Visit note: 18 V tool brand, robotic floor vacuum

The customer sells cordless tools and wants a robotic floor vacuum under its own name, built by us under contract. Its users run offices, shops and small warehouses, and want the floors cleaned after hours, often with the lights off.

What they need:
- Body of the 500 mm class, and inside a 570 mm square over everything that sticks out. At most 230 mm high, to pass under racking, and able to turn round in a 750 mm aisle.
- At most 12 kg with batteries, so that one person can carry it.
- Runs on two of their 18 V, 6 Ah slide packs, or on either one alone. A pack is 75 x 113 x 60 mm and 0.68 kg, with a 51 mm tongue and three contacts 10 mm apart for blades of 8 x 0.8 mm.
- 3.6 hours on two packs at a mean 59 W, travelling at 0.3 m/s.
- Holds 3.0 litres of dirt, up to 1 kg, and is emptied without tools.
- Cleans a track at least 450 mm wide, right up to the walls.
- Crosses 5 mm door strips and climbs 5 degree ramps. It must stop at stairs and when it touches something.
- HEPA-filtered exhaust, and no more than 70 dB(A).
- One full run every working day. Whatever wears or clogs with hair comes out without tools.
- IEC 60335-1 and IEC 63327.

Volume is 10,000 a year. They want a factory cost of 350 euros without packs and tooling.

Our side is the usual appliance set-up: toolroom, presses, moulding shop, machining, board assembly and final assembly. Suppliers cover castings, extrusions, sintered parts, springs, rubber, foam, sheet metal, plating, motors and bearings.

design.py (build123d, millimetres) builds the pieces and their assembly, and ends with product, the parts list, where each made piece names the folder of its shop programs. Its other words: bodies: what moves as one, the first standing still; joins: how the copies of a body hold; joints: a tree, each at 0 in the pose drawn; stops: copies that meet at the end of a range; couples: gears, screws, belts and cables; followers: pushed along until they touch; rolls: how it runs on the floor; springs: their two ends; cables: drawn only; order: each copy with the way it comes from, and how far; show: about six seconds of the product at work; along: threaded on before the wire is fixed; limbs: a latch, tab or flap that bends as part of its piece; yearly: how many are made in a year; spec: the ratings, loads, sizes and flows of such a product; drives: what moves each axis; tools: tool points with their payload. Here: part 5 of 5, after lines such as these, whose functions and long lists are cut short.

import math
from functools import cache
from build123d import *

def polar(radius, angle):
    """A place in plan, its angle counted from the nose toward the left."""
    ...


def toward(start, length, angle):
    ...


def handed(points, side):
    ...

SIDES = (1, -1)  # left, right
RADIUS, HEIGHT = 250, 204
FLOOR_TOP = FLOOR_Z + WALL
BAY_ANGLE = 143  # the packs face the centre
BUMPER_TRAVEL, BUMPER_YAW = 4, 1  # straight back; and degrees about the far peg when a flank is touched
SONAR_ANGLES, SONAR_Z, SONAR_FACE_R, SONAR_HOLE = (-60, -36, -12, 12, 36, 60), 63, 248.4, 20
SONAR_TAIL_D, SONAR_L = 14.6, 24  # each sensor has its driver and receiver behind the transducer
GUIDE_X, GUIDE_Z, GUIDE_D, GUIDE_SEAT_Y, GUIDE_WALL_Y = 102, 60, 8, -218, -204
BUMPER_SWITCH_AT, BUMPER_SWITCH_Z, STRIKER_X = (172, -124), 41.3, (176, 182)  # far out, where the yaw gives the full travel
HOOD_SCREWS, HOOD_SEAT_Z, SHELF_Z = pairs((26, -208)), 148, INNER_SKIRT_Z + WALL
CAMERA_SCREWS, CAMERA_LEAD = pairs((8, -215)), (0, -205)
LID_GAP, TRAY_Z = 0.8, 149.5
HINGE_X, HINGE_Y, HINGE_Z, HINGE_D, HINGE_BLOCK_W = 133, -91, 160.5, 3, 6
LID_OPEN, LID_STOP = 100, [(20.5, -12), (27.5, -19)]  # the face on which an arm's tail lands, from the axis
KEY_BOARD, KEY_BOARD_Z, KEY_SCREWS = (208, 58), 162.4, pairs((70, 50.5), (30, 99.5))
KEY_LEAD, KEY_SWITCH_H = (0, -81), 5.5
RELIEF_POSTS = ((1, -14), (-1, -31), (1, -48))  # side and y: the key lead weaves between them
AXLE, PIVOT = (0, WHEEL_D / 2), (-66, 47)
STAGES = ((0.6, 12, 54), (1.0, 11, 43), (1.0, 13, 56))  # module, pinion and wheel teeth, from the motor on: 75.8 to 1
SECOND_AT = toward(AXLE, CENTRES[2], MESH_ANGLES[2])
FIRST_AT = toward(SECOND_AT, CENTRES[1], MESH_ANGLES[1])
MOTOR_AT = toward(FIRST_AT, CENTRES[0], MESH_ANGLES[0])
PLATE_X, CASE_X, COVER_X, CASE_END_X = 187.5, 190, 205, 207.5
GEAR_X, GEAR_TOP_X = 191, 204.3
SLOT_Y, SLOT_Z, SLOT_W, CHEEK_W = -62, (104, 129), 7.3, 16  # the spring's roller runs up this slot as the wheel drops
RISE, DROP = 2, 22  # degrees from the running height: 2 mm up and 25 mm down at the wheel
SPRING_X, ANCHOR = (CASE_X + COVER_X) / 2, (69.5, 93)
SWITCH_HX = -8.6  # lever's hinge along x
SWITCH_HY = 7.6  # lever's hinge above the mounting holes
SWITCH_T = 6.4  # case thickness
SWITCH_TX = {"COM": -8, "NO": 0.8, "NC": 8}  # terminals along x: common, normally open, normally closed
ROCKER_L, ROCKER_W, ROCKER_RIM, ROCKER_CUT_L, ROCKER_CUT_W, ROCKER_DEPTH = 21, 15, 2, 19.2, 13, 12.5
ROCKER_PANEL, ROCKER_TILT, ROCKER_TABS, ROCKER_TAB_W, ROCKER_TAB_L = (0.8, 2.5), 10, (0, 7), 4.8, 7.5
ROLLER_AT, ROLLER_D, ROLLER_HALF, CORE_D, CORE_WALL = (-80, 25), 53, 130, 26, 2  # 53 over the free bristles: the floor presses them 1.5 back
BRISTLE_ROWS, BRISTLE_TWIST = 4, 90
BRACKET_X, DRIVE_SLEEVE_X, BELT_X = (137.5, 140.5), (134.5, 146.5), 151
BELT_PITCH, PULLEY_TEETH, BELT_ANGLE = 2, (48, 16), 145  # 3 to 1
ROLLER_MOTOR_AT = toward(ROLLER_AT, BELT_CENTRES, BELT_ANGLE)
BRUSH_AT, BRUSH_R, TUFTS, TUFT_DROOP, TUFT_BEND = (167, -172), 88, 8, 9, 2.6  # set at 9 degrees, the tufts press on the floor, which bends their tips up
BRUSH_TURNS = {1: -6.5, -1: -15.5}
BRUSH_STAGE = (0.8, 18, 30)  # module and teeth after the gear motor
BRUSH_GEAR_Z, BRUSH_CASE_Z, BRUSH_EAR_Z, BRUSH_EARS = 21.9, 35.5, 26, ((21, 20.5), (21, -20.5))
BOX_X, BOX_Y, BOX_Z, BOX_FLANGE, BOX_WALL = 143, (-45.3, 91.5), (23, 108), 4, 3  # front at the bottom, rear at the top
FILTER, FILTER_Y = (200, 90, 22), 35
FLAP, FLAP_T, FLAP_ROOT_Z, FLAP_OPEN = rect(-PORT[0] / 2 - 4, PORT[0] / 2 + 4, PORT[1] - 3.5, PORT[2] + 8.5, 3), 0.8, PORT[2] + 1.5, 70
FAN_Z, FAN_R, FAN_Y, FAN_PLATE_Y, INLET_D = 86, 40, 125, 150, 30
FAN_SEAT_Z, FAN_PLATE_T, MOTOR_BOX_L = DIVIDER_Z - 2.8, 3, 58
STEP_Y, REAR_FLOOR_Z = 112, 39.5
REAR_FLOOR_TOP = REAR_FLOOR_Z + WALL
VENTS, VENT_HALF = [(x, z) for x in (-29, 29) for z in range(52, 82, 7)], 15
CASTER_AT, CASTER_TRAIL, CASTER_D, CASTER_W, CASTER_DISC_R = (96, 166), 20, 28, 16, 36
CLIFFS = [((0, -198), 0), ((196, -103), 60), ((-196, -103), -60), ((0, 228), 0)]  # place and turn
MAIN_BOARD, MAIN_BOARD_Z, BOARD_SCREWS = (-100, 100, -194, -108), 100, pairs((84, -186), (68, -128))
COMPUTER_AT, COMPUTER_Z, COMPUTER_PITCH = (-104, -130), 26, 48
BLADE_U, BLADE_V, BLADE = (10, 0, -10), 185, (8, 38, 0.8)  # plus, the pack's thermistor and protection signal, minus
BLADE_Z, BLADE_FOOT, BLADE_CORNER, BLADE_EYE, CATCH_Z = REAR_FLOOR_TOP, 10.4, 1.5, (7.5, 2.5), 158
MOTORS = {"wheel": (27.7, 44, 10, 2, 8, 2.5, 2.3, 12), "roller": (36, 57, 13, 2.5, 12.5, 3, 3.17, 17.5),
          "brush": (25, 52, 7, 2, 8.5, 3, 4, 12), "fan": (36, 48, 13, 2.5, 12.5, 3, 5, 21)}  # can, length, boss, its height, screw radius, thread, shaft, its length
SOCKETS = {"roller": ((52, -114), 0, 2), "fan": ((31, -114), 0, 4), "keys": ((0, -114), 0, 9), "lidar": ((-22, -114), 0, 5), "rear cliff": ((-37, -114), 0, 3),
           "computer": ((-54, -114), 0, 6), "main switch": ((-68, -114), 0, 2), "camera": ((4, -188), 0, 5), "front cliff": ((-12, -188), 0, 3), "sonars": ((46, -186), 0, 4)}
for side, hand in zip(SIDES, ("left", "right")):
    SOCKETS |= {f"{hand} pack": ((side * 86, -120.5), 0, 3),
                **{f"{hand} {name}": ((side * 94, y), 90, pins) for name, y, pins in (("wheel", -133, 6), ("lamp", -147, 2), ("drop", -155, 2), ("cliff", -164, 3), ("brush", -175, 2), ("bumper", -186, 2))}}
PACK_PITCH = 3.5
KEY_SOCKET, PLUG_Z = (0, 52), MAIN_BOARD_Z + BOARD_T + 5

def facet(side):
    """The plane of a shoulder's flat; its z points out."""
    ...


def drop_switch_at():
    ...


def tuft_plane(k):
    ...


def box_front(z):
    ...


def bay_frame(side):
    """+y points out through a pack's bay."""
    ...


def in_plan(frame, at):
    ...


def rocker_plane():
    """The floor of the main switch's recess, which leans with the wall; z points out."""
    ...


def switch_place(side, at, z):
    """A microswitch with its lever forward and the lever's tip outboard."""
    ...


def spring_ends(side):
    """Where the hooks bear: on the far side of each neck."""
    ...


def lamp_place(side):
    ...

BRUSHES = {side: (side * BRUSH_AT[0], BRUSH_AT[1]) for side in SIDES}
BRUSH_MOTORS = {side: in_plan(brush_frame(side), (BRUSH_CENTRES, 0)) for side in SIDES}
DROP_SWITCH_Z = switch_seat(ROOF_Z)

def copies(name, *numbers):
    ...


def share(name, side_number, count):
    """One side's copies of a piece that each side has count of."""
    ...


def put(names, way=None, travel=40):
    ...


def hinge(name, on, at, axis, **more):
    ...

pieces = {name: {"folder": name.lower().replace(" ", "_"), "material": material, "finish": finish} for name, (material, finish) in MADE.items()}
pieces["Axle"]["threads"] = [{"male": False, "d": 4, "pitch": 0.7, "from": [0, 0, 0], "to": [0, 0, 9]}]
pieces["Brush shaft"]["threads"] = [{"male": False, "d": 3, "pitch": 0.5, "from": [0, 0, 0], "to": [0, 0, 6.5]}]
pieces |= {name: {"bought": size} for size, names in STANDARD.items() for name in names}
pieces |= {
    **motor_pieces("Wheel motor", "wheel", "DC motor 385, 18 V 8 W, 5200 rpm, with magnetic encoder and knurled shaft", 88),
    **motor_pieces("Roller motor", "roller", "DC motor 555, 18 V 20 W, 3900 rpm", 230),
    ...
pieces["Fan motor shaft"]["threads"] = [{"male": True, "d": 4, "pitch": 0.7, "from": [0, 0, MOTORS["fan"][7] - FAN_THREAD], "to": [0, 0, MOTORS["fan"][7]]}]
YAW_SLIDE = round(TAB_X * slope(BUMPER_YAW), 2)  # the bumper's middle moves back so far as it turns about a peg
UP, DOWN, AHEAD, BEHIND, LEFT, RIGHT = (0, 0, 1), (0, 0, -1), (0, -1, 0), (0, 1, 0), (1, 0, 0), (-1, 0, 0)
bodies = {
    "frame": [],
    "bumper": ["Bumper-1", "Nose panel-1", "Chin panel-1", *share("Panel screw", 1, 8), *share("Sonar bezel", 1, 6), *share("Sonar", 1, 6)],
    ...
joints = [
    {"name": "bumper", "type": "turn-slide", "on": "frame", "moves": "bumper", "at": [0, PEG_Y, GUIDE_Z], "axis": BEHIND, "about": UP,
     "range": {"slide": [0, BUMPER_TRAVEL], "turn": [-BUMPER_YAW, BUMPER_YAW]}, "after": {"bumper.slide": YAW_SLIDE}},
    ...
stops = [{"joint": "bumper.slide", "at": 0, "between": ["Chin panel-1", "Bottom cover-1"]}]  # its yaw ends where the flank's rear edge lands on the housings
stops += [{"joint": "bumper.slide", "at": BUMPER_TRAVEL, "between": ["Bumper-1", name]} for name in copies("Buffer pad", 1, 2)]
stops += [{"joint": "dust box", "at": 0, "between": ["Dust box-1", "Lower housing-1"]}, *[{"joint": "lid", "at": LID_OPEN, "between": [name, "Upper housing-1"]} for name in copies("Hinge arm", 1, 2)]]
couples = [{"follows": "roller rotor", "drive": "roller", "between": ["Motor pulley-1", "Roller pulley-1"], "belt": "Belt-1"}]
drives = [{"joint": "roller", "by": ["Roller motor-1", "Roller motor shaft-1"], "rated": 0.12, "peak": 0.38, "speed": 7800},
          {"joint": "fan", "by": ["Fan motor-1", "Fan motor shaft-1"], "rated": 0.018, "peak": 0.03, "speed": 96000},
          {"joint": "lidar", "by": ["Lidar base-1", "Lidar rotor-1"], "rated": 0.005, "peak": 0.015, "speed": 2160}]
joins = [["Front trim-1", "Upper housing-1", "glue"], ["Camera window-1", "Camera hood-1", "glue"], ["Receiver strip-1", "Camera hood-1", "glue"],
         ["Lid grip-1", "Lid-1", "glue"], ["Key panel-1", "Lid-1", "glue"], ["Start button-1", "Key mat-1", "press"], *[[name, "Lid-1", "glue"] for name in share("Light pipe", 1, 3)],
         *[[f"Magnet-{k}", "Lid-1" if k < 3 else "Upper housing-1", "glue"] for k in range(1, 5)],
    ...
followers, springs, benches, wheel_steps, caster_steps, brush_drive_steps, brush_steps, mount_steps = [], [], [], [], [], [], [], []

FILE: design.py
for n, side, hand in ((1, 1, "left"), (2, -1, "right")):
    Hand, out, inward = hand.capitalize(), (side, 0, 0), (-side, 0, 0)
    support, cover, housing, arm = f"{Hand} support-1", f"{Hand} gear cover-1", f"{Hand} wheel housing-1", f"{hand} arm"
    outer, inner, pins, tufts = share("Axle bearing outer", n, 2), share("Axle bearing inner", n, 2), share("Gear pin", n, 2), share("Tuft", n, TUFTS)
    bushes, blades = share("Gear bush", n, 2), share("Pack blade", n, len(BLADE_U))

    def own(*names):
        return [f"{name}-{n}" for name in names]

    bodies |= {
        arm: [support, cover, *own("Wheel motor"), *outer, *pins, *share("Gear cover screw", n, 4), *share("Wheel motor screw", n, 2)],
        f"{hand} wheel": [*own("Wheel", "Tyre", "Wheel hub", "Axle", "Axle clip", "Axle washer", "Axle screw", "Output gear"), *inner, *share("Wheel screw", n, 3)],
        f"{hand} second gear": [*own("Second gear"), *bushes], f"{hand} first gear": own("First gear"), f"{hand} wheel rotor": own("Wheel motor shaft", "Motor pinion"),
        f"{hand} spring guide": own("Guide roller"), f"{hand} drop switch": own("Drop switch lever"), f"{hand} bumper switch": own("Bumper switch lever"),
        f"{hand} brush": [*own("Brush hub", "Brush shaft", "Brush gear", "Brush clip", "Thumb screw", "Felt washer"), *tufts], f"{hand} brush rotor": own("Brush motor shaft", "Brush pinion"),
        f"{hand} caster": own("Caster fork", "Caster stem", "Caster clip", "Caster wheel pin", "Caster wheel clip"), f"{hand} caster wheel": own("Small wheel")}
    joints += [
        hinge(arm, "frame", (side * PLATE_X, *PIVOT), RIGHT, range=[-RISE, DROP], lifted=True),
        *[hinge(f"{hand} {name}", arm, (side * GEAR_X, *at), LEFT) for name, at in (("wheel", AXLE), ("second gear", SECOND_AT), ("first gear", FIRST_AT), ("wheel rotor", MOTOR_AT))],
        {"name": f"{hand} spring guide", "type": "slide", "on": arm, "moves": f"{hand} spring guide", "at": [side * SPRING_X, SLOT_Y, SLOT_Z[0]], "axis": UP, "range": [0, SLOT_Z[1] - SLOT_Z[0]]},
        *[hinge(f"{hand} {use} switch", "frame", (switch_place(side, at, z) * Pos(SWITCH_HX, SWITCH_HY, SWITCH_T / 2)).position, (0, 0, side), range=[0, 10.5])
          for use, at, z in (("drop", drop_switch_at(), DROP_SWITCH_Z), ("bumper", BUMPER_SWITCH_AT, BUMPER_SWITCH_Z))],
        hinge(f"{hand} brush", "frame", (*BRUSHES[side], BRUSH_GEAR_Z), (0, 0, -side)), hinge(f"{hand} brush rotor", "frame", (*BRUSH_MOTORS[side], BRUSH_GEAR_Z), (0, 0, -side)),
        hinge(f"{hand} caster", "frame", (side * CASTER_AT[0], CASTER_AT[1], REAR_FLOOR_Z), UP),
        hinge(f"{hand} caster wheel", f"{hand} caster", (side * CASTER_AT[0], CASTER_AT[1] + CASTER_TRAIL, CASTER_D / 2), LEFT)]
    stops += [*[{"joint": arm, "at": at, "between": [support, housing]} for at in (-RISE, DROP)],
              *[{"joint": f"{hand} spring guide", "at": at, "between": [*own("Guide roller"), support]} for at in (0, SLOT_Z[1] - SLOT_Z[0])]]
    couples += [{"follows": f"{hand} {follows}", "drive": f"{hand} {drive}", "ratio": -large / small, "between": own(*between)} for follows, drive, (_, small, large), between in (
        ("second gear", "wheel", STAGES[2], ("Second gear", "Output gear")), ("first gear", "second gear", STAGES[1], ("First gear", "Second gear")),
        ("wheel rotor", "first gear", STAGES[0], ("Motor pinion", "First gear")), ("brush rotor", "brush", BRUSH_STAGE, ("Brush pinion", "Brush gear")))]
    drives += [{"joint": f"{hand} wheel", "by": own("Wheel motor", "Wheel motor shaft"), "rated": 0.55, "peak": 2.0, "speed": 313},
               {"joint": f"{hand} brush", "by": own("Brush motor", "Brush motor shaft"), "rated": 0.1, "peak": 0.25, "speed": 540}]
    followers += [{"joint": f"{hand} drop switch", "between": [*own("Drop switch lever"), support], "toward": -1},
                  {"joint": f"{hand} bumper switch", "between": [*own("Bumper switch lever"), "Bumper-1"], "toward": -1}]
    springs += [{"copy": f"Wheel spring-{n}", "from": ["frame", list(spring_ends(side)[0])], "to": [f"{hand} spring guide", list(spring_ends(side)[1])]},
                {"copy": f"Bumper spring-{n}", "from": ["frame", [side * GUIDE_X, GUIDE_WALL_Y, GUIDE_Z]], "to": ["bumper", [side * GUIDE_X, GUIDE_SEAT_Y, GUIDE_Z]]}]
    joins += [[f"{Hand} lens-1", "Upper housing-1", "glue"], [*own("Lamp"), f"{Hand} lens-1", "glue"], [*own("Pack", "Pack mount"), "snap"],
              *[[name, support, "press"] for name in (*outer, *pins)], *[[name, *own("Brush hub"), "press"] for name in tufts], *[[name, *own("Second gear"), "press"] for name in bushes],
              *[[name, "Lower housing-1", "press"] for name in own("Brush bush", "Caster bush")],
              *[[*own(*pair), "press"] for pair in (("Motor pinion", "Wheel motor shaft"), ("Brush gear", "Brush shaft"), ("Brush pinion", "Brush motor shaft"), ("Caster stem", "Caster fork"))],
              [*own("Tyre", "Wheel"), "overmould"], *[[name, *own("Pack mount"), "press"] for name in blades]]
    tuft_ways = [tuple((Rot(0, 0, BRUSH_TURNS[side]) * Pos(tuft_plane(k).z_dir)).position) for k in range(TUFTS)]
    benches += [
        {"group": f"{hand} wheel", "steps": [put(own("Wheel")), {"put": own("Tyre"), "in_place": "poured"}]},  # the tyre is moulded on
        {"group": f"{hand} second gear", "steps": [put(own("Second gear")), put(bushes[0], inward), put(bushes[1], out)]},
        {"group": f"{hand} wheel module", "steps": [
            put(support), put([outer[0], inner[0]], inward), put([outer[1], inner[1]], out), put(pins, out), put(own("Wheel motor", "Wheel motor shaft"), inward),
            put(share("Wheel motor screw", n, 2), out), put(own("Motor pinion"), out), put(own("Axle"), out, 60), put(own("Output gear"), out), put(own("First gear"), out),
            {**put(own("Axle clip")), "from": AHEAD, "travel": 10}, put(f"@{hand} second gear", out), put(own("Guide roller"), out), put(cover, out), put(share("Gear cover screw", n, 4), out),
            put(own("Wheel hub"), inward), put(own("Axle washer"), inward), put(own("Axle screw"), inward), put(f"@{hand} wheel", inward), put(share("Wheel screw", n, 3), inward),
            put(housing, BEHIND, 150), put(own("Pivot pin"), out, 70), put(own("Pivot clip"), AHEAD, 15), put(own("Drop switch", "Drop switch lever", "Drop switch terminals"), UP),
            put(share("Drop switch screw", n, 2), UP), put(own("Wheel spring"), UP), put(own("Anchor washer"), UP), put(own("Anchor screw"), UP)]},
        {"group": f"{hand} caster", "steps": [put(own("Caster fork")), put(own("Caster stem"), DOWN), put(own("Small wheel"), DOWN), put(own("Caster wheel pin"), RIGHT), put(own("Caster wheel clip"), BEHIND, 15)]},
        {"group": f"{hand} brush drive", "steps": [put(own("Brush case")), put(own("Brush motor", "Brush motor shaft"), UP), put(share("Brush motor screw", n, 2), DOWN), put(own("Brush pinion"), DOWN)]},
        {"group": f"{hand} brush", "steps": [put(own("Brush hub")), *[put(name, way, 15) for name, way in zip(tufts, tuft_ways)]]},
        {"group": f"{hand} mount", "steps": [put(own("Pack mount")), put(blades, DOWN)]}]
    wheel_steps += [put(f"@{hand} wheel module", UP, 180), put(share("Wheel housing screw", n, 4), DOWN)]
    caster_steps += [put(own("Caster bush"), DOWN), put(f"@{hand} caster", DOWN), put(own("Caster clip"), RIGHT, 12)]
    brush_drive_steps += [put(own("Brush bush"), UP), put(own("Brush shaft"), DOWN), put(own("Brush clip"), RIGHT, 12), put(own("Brush gear"), UP), put(f"@{hand} brush drive", UP, 60), put(share("Brush case screw", n, 2), UP)]
    brush_steps += [put(own("Felt washer"), DOWN), put(f"@{hand} brush", DOWN), put(own("Thumb screw"), DOWN)]
    mount_steps += [put(f"@{hand} mount", UP, 130), put(share("Mount screw", n, 2), DOWN)]

order = [
    *benches,
    {"group": "belt", "steps": [put("Motor pulley-1"), {"put": ["Belt-1"], "path": [[0, *toward((0, 0), 45, BELT_ANGLE)], [30, *toward((0, 0), 45, BELT_ANGLE)]]}]},
    {"group": "roller drive", "steps": [
        put("Motor bracket-1"), put(["Roller bearing outer-1", "Roller bearing inner-1"], RIGHT), put(["Roller bearing outer-2", "Roller bearing inner-2"], LEFT), put("Drive shaft-1", RIGHT),
        put(["Roller motor-1", "Roller motor shaft-1"], RIGHT), put(copies("Roller motor screw", 1, 2), LEFT), put("Roller pulley-1", LEFT),
        put("Pulley clip-1", AHEAD, 10), put("@belt", LEFT), put("Pulley screw-1", UP)]},
    {"group": "brush chamber", "steps": [put("Brush chamber-1"), put("Duct gasket-1", BEHIND, 20), put("@roller drive", LEFT, 80), put("Bracket screw-1", LEFT)]},
    {"group": "brush cover", "steps": [put("Brush cover-1"), put("Squeegee-1", DOWN)]},
    {"group": "roller", "steps": [
        put("Roller core-1"), *[put(f"Bristle row-{k + 1}", (0, *toward((0, 0), 1, k * 360 / BRISTLE_ROWS + BRISTLE_TWIST / 2))) for k in range(BRISTLE_ROWS)], put("Drive plug-1", LEFT), put("Idle plug-1", RIGHT), put("Idle pin-1", RIGHT),
        put(["Roller bearing outer-3", "Roller bearing inner-3"], RIGHT), put("Idle cap-1", RIGHT)]},
    {"group": "impeller", "steps": [put("Impeller-1"), put("Impeller shroud-1", AHEAD)]},  # welded in a nest, away from the motor's bearings
    {"group": "fan", "steps": [
        put("Fan plate-1"), put(["Fan motor-1", "Fan motor shaft-1"], BEHIND), put(copies("Fan motor screw", 1, 2), AHEAD), put("Impeller washer-1", AHEAD), put("@impeller", AHEAD), put("Impeller nut-1", AHEAD),
        put("Fan casing-1", AHEAD), put("Motor box-1", BEHIND, 70), put(share("Fan plate screw", 1, 3), BEHIND), put("Fan gasket-1", UP)]},
    {"group": "dust box", "steps": [
        put("Dust box-1"), put("Inlet flap-1", BEHIND, 20), put("Rim gasket-1", UP), put("Divider lid-1", UP), put(copies("Cover insert", 1, 2), UP), put(["Filter gasket-1", "Cover gasket-1"], UP), put("Pre-filter-1", UP),
        put("Filter-1", UP), put("Filter cover-1", UP), put("Box magnet-1", UP), put(copies("Cover screw", 1, 2), UP)]},
    {"group": "lid", "steps": [
        put("Lid-1"), put("Key panel-1", UP), put(share("Light pipe", 1, 3), UP), put("Lid grip-1", UP), put("Key mat-1", DOWN), put("Key board-1", DOWN), put(share("Key board screw", 1, 4), DOWN), put("Start button-1", UP),
        put(copies("Magnet", 1, 2), DOWN)]},
    {"group": "liner", "steps": [put("Lid liner-1"), put(copies("Hinge arm", 1, 2), UP)]},
    {"group": "top", "steps": [
        put("Upper housing-1"), put(["Front trim-1", "Left lens-1", "Right lens-1", *copies("Magnet", 3, 4), "Camera-1"], UP), put(copies("Lamp", 1, 2), DOWN), put(copies("Camera screw", 1, 2), DOWN),
        put("Camera hood-1", UP, 60), put(copies("Hood screw", 1, 2), DOWN), put("Camera window-1", UP), put("Receiver strip-1", AHEAD), put("Lidar guard-1", UP), put("Lidar cap-1", UP),
        put(share("Cap screw", 1, 3), DOWN), put(["Lidar base-1", "Lidar rotor-1"], DOWN, 120), put(share("Lidar screw", 1, 4), DOWN),
        put(share("Hinge block", 1, 4), UP), put(share("Hinge screw", 1, 8), DOWN), {**put("@liner", UP, 60), "turn": {"at": [0, HINGE_Y, HINGE_Z], "axis": LEFT, "angle": 60}},
        put("Hinge pin-1", RIGHT, 25), put("Hinge pin-2", LEFT, 25), put(copies("Hinge clip", 1, 2), UP), put("@lid", UP), put(share("Liner screw", 1, 6), DOWN)]},

    {"group": "bumper", "steps": [
        put("Bumper-1"), put("Nose panel-1", BEHIND, 120), put("Chin panel-1", BEHIND, 60), put(share("Panel screw", 1, 8), BEHIND),
        *[put(f"{name}-{k + 1}", (*polar(way, a), 0), 20) for k, a in enumerate(SONAR_ANGLES) for name, way in (("Sonar bezel", 1), ("Sonar", -1))], put(copies("Bumper spring", 1, 2), BEHIND)]},
    put("Lower housing-1"), put([*share("Cliff sensor", 1, 4), "Mapping computer-1", *copies("Fan mount", 1, 2), *share("Fan pad", 1, 3)], UP), put(copies("Buffer pad", 1, 2), AHEAD),
    put([*share("Cliff sensor screw", 1, 4), *copies("Computer screw", 1, 2)], UP), put(["Main switch-1", "Main switch rocker-1"], rocker_plane().z_dir), *brush_drive_steps,
    *[put([f"Bumper switch{part}-{n}" for part in ("", " lever", " terminals")], UP) for n in (1, 2)], put(share("Bumper switch screw", 1, 4), UP),
    put("@brush chamber", UP, 150), put(share("Chamber screw", 1, 8), DOWN), *wheel_steps,
    put("@fan", UP, 130), put(copies("Fan mount", 3, 4), DOWN), put(copies("Fan sleeve", 1, 2), DOWN), put(copies("Fan foot screw", 1, 2), DOWN),
    *mount_steps, *caster_steps, put("Board base-1", UP, 90), put(share("Board spacer", 1, 4), UP), put("Main board-1", UP, 70), put(share("Board screw", 1, 4), UP),
    put("@dust box", UP, 160), put("@top", UP, 120), put(share("Housing screw", 1, 6), DOWN, 160), put("@bumper", AHEAD, 260),
    {"group": "front roller", "steps": [put("Small wheel-3"), put("Front roller pin-1", LEFT)]}, put("@front roller", DOWN), put("Bottom cover-1", DOWN), put(share("Bottom cover screw", 1, 4), DOWN),
    {"put": ["@roller"], "path": [[-6.2, 0, 0], [0, 0, -60]]}, put("@brush cover", DOWN), *brush_steps, put(copies("Pack", 1, 2), UP, 130)]


def lead(d, finish, body, start, way, bends, end, end_way=DOWN, held=0):
    """A cable from start on a body, through bends on the frame, to its plug; the first held bends lie on the body too."""
    points = [Vector(p) for p in (start, *bends, end)]
    ways = [Vector(way), *[(b - a).normalized() + (c - b).normalized() for a, b, c in zip(points, points[1:], points[2:])], Vector(end_way)]
    return {"d": d, "finish": f"{finish} plastic",
            "through": [["frame" if k > held else body, [round(v, 2) for v in p], [round(v, 3) for v in w.normalized()]] for k, (p, w) in enumerate(zip(points, ways))]}


def plug(name, shift=(0, 0)):
    x, y = SOCKETS[name][0]
    return x + shift[0], y + shift[1], PLUG_Z


def channel(z):
    """Forward between the dust box's well and the left wheel's housing, at the height z."""
    return [(124, 109, z), (150.5, 102, z), (153, 70, z), (152.3, 30, z), (152.3, -14, z + 8)]


def in_bumper(radius, angle, z):
    return (*polar(radius, angle), z)


# Rails. Pack left, pack right: 18 V, each on a 15 A plug through a 15 A fuse; the third wire brings its thermistor and protection signal to an analogue input.
# Logic: both packs through diodes, a 2 A fuse and the main switch, 0.6 A. With that switch off nothing is powered and the motor rail's MOSFETs are shut.
#   5 V 1.8 A from the step-down converter, through a MOSFET that is open in standby; 3.3 V 0.1 A from its regulator.
#   a suppressor diode takes the braking energy. A latch of plain gates, not the controller, opens the MOSFETs: on the stop key, an open lid, a missing dust box,
#   a dropped wheel, a broken key lead or the watchdog's reset.
#   Each wheel (0.45 A, limited to 1.2 A; encoder in the same six-core lead), the roller (1.1 A, limited to 3.3 A, 10 A plug) and each side brush (0.12 A, limited to 0.25 A)
#   has an H-bridge of its own, with a shunt that the controller reads, so that it stops a jammed motor; the fan (2.2 A, 3.7 A at most, 10 A plug) has its driver
#   built in and takes speed and tacho lines. No brakes: the bridges short the wheel motors.
# 5 V: computer 0.8 A, lidar 0.4 A, camera with remote receiver 0.2 A, six sonars on one RS-485 bus 0.12 A, two lamps on low-side switches, four cliff sensors to analogue inputs.
# 3.3 V: key board with the start and stop key and the Hall switch for lid and dust box, two bumper and two drop switches to inputs.
#   A bumper switch is wired COM to NO and shuts on a touch; a drop switch is wired COM to NC and opens when its wheel drops.
# Key, camera and sonar leads have service loops: they are plugged in with the top or the bumper held 120 mm off its seat.
TAIL_R = SONAR_FACE_R - SONAR_L + 5
cables = [
    lead(4, "black", "frame", (0, FAN_PLATE_Y + FAN_PLATE_T + MOTORS["fan"][1], FAN_Z), BEHIND,
         [(0, 215, FAN_Z), (9, 231, 98), (28, 221, 116), (48, 188, 112), (58, 150, 94), (92, 116, 84), *channel(84), (152.3, -50, 102), (130, -80, 120), (80, -90, 132), (43, -102, 132)], plug("fan")),
    lead(3, "grey", "frame", (-16, 180, 152), DOWN,
         [(-32, 168, 134), (-76, 136, 118), (-130, 105, 112), (-156, 99, 114), (-162, 72, 126), (-161, 0, 126), (-161, -52, 126), (-130, -76, 120), (-70, -86, 130), (-32, -100, 130)], plug("lidar")),
    lead(2.5, "grey", "frame", (0, CLIFFS[3][0][1], REAR_FLOOR_TOP + 12), UP,
         handed([(6, 222, 64), (22, 217, 60), (40, 204, 56), (45, 182, 60), (58, 146, 72), (95, 115, 83), *channel(84), (152.3, -50, 102), (130, -80, 116), (84, -92, 126), (47, -104, 126)], -1), plug("rear cliff")),
    *[lead(1.4, "red", "frame", (rocker_plane().location * Pos(tab, 0, -ROCKER_DEPTH - ROCKER_TAB_L)).position, AHEAD,
           [(-x, y, z + 0.8 * way) for x, y, z in ((13, 216, 74), (34, 216, 77), (46, 200, 80), (49, 180, 84), (62, 148, 88), (95, 115, 90), *channel(90), (152.3, -50, 108), (130, -84, 122), (96, -96, 130), (75, -107, 124))],
           plug("main switch", (way, 0))) for tab, way in zip(ROCKER_TABS, (-1, 1))],
    lead(3.5, "black", "frame", (BRACKET_X[0] - MOTORS["roller"][1] + 3, ROLLER_MOTOR_AT[0] + 17, ROLLER_MOTOR_AT[1] + 2), (0, 1, 0.5), [(78, -97, 78), (72, -90, 104), (61, -101, 126)], plug("roller")),
    lead(3, "grey", "lid", (0, KEY_SOCKET[1] - 4, KEY_BOARD_Z - 3), AHEAD,
         [(0, 6, KEY_BOARD_Z - 3), *[(-1.7 * side, y, KEY_BOARD_Z - 3) for side, y in RELIEF_POSTS], (0, -67, KEY_BOARD_Z - 2.4), (0, KEY_LEAD[1] + 1.5, TRAY_Z + 2), (0.5, KEY_LEAD[1], TRAY_Z - 9),
          (14, -82, 124), (48, -92, 138), (76, -122, 138), (62, -158, 138), (28, -158, 138), (6, -130, 132)], plug("keys"), held=5),
    lead(2.5, "grey", "frame", (*CAMERA_LEAD, SHELF_Z), DOWN, [(-3, -204, 114), (-18, -201, 110), (-38, -190, 120), (-54, -166, 134), (-44, -140, 138), (-18, -142, 138), (-2, -168, 132)], plug("camera")),
    lead(2.5, "grey", "frame", (*CLIFFS[0][0], FLOOR_TOP + 12), UP, [(-6, -205, 62), (-12, -213, 96), (-14, -204, 119)], plug("front cliff")),
    lead(3.5, "grey", "frame", (COMPUTER_AT[0] + 14, COMPUTER_AT[1], COMPUTER_Z + 5), UP, [(-87, -116, 60), (-78, -98, 80), (-72, -92, 104), (-62, -101, 123)], plug("computer")),
    lead(3, "black", "bumper", in_bumper(SONAR_FACE_R - SONAR_L, SONAR_ANGLES[3], SONAR_Z), (*polar(-1, SONAR_ANGLES[3]), 0),
         [(42, -196, 60), (44, -160, 56), (26, -138, 56), (6, -158, 58), (12, -192, 62), (26, -210, 84), (40, -210, 102)], (SOCKETS["sonars"][0][0], SOCKETS["sonars"][0][1] - 6, PLUG_Z - 2.5), BEHIND)]
for a, b in zip(SONAR_ANGLES, SONAR_ANGLES[1:]):  # the bus runs from sensor to sensor inside the bumper
    top, radius = SONAR_Z + SONAR_TAIL_D / 2, 241.5 if abs(a + b) > 90 else 235  # outside the brush motors
    cables.append(lead(2.5, "black", "bumper", in_bumper(TAIL_R, a, top), UP, [in_bumper(radius, a + (b - a) * k / 3, top + 11) for k in (1, 2)], in_bumper(TAIL_R, b, top), held=3))
for side, hand in zip(SIDES, ("left", "right")):
    def sided(d, finish, body, start, way, bends, socket, shift=(0, 0)):
        cables.append(lead(d, finish, body, *handed([start, way], side), handed(bends, side), plug(f"{hand} {socket}", shift)))

    inward, pack_x = polar(-1, BAY_ANGLE), abs(SOCKETS[f"{hand} pack"][0][0])
    for u, z, way, (d, colour) in zip(BLADE_U, (62, 68, 74), (1, 0, -1), ((2.4, "red"), (1.3, "yellow"), (2.4, "black"))[::side]):
        eye, mouth, clear = [(*in_plan(bay_frame(1), (u - math.copysign(1.7, u) + aside, v)), BLADE_Z + BLADE_EYE[0] + rise) for aside, v, rise in ((0, BLADE_V, 0), (0, 174, 0), (10, 157, 6 - 2 * way))]
        x = pack_x - way * PACK_PITCH
        bends = [mouth, clear, *channel(z)[1:], (152.3, -42, z + 26), (136, -70, z + 38), (x + 18, -80 + 3 * way, 106 - way), (x + 2, -93, PLUG_Z - 2.5)]
        cables.append(lead(d, colour, "frame", *handed([eye, (*inward, 0)], side), handed(bends, side), (side * x, MAIN_BOARD[3], PLUG_Z - 2.5), AHEAD))
    sided(3.5, "black", f"{hand} arm", (PLATE_X - MOTORS["wheel"][1], *MOTOR_AT), RIGHT, [(122, -88, 78), (126, -108, 98), (110, -126, 124)], "wheel")
    for way, colour, drop_pole, bumper_pole in ((1, "red", "COM", "COM"), (-1, "black", "NC", "NO")):  # pairs of single wires
        def beside(bends, apart=(0.2, -0.3, 0.7)):
            return [tuple(Vector(at) + Vector(apart) * way) for at in bends]

        start = (lamp_place(1) * Pos(way, 0, -5)).position
        sided(1.3, colour, "frame", tuple(start), tuple(-facet(1).z_dir), beside([(192, 22, 133), (172, -2, 133), (171, -52, 136), (150, -108, 129), (122, -130, 133), (103, -139, 128)]), "lamp", (0, -way))
        (x, y), terminal = drop_switch_at(), SWITCH_TX[drop_pole]
        bends = [(x + terminal - 8, y + 19 - way, 128), *beside([(162, y, 131), (167, -52, 130), (148, -114, 122), (122, -138, 124), (103, -146, 122)])]
        sided(1.3, colour, "frame", (x + terminal, y + 9.3, DROP_SWITCH_Z + SWITCH_T / 2), BEHIND, bends, "drop", (0, -way))
        (x, y), terminal = BUMPER_SWITCH_AT, SWITCH_TX[bumper_pole]
        bends = [(x + terminal - 1, y + 17, 53), *beside([(170, -120, 74), (164, -136, 98), (134, -178, 108), (106, -187, 120)])]
        sided(1.3, colour, "frame", (x + terminal, y + 9.3, BUMPER_SWITCH_Z + SWITCH_T / 2), BEHIND, bends, "bumper", (0, -way))
    sided(2.5, "grey", "frame", (*CLIFFS[1][0], FLOOR_TOP + 12), UP, [(184, -100, 48), (170, -108, 76), (160, -124, 102), (134, -160, 126), (106, -167, 126)], "cliff")
    sided(2.5, "black", "frame", (*BRUSH_MOTORS[1], BRUSH_CASE_Z + MOTORS["brush"][1]), UP, [(140, -163, 112), (108, -174, 121)], "brush")

product = {
    "name": "Cordless robot vacuum, 500 mm", "yearly": 10000, "pieces": pieces, "bodies": bodies, "joins": joins, "joints": joints, "stops": stops, "couples": couples,
    "followers": followers, "springs": springs, "drives": drives, "cables": cables, "order": order,
    "limbs": [{"name": "flap", "of": "Inlet flap-1", "box": [[-60, -55, 70], [60, -40, FLAP_ROOT_Z]], "at": [0, round(box_front(FLAP_ROOT_Z) + BOX_WALL + FLAP_T / 2, 2), FLAP_ROOT_Z], "axis": LEFT, "range": [0, FLAP_OPEN]}],
    "tools": [{"on": "Dust box-1", "at": [0, FILTER_Y, 60], "payload_kg": 1}],
    "rolls": {"along": AHEAD, "wheels": [["left wheel", "Tyre-1"], ["right wheel", "Tyre-2"], ["left caster wheel", "Small wheel-1"], ["right caster wheel", "Small wheel-2"], ["front roller", "Small wheel-3"]]},
    "show": [{"move": {"roll": 500, "left brush": 1080, "right brush": 1080, "roller": 3600, "fan": 7200, "lidar": 1440}, "seconds": 3, "steady": True},
             {"move": {"bumper.slide": BUMPER_TRAVEL}, "seconds": 0.3},
             {"move": {"roll": 380, "bumper.slide": YAW_SLIDE, "bumper.turn": BUMPER_YAW, "left brush": 1440, "right brush": 1440, "roller": 4800, "fan": 9600, "lidar": 1800}, "seconds": 1},
             {"move": {"lid": LID_OPEN, "bumper.slide": 0, "bumper.turn": 0}, "seconds": 1.2}, {"move": {"lid": 0}, "seconds": 1}],
    "spec": {"size": [None, None, HEIGHT], "grams": 10600, "volts": 18, "watts": 59, "run_hours": 3.6,
             "flows": [{"of": "air", "in": [0, ROLLER_AT[0] - 18, 10], "out": [VENTS[2][0], 245, VENTS[2][1]], "open": {"flap": FLAP_OPEN}}]}}
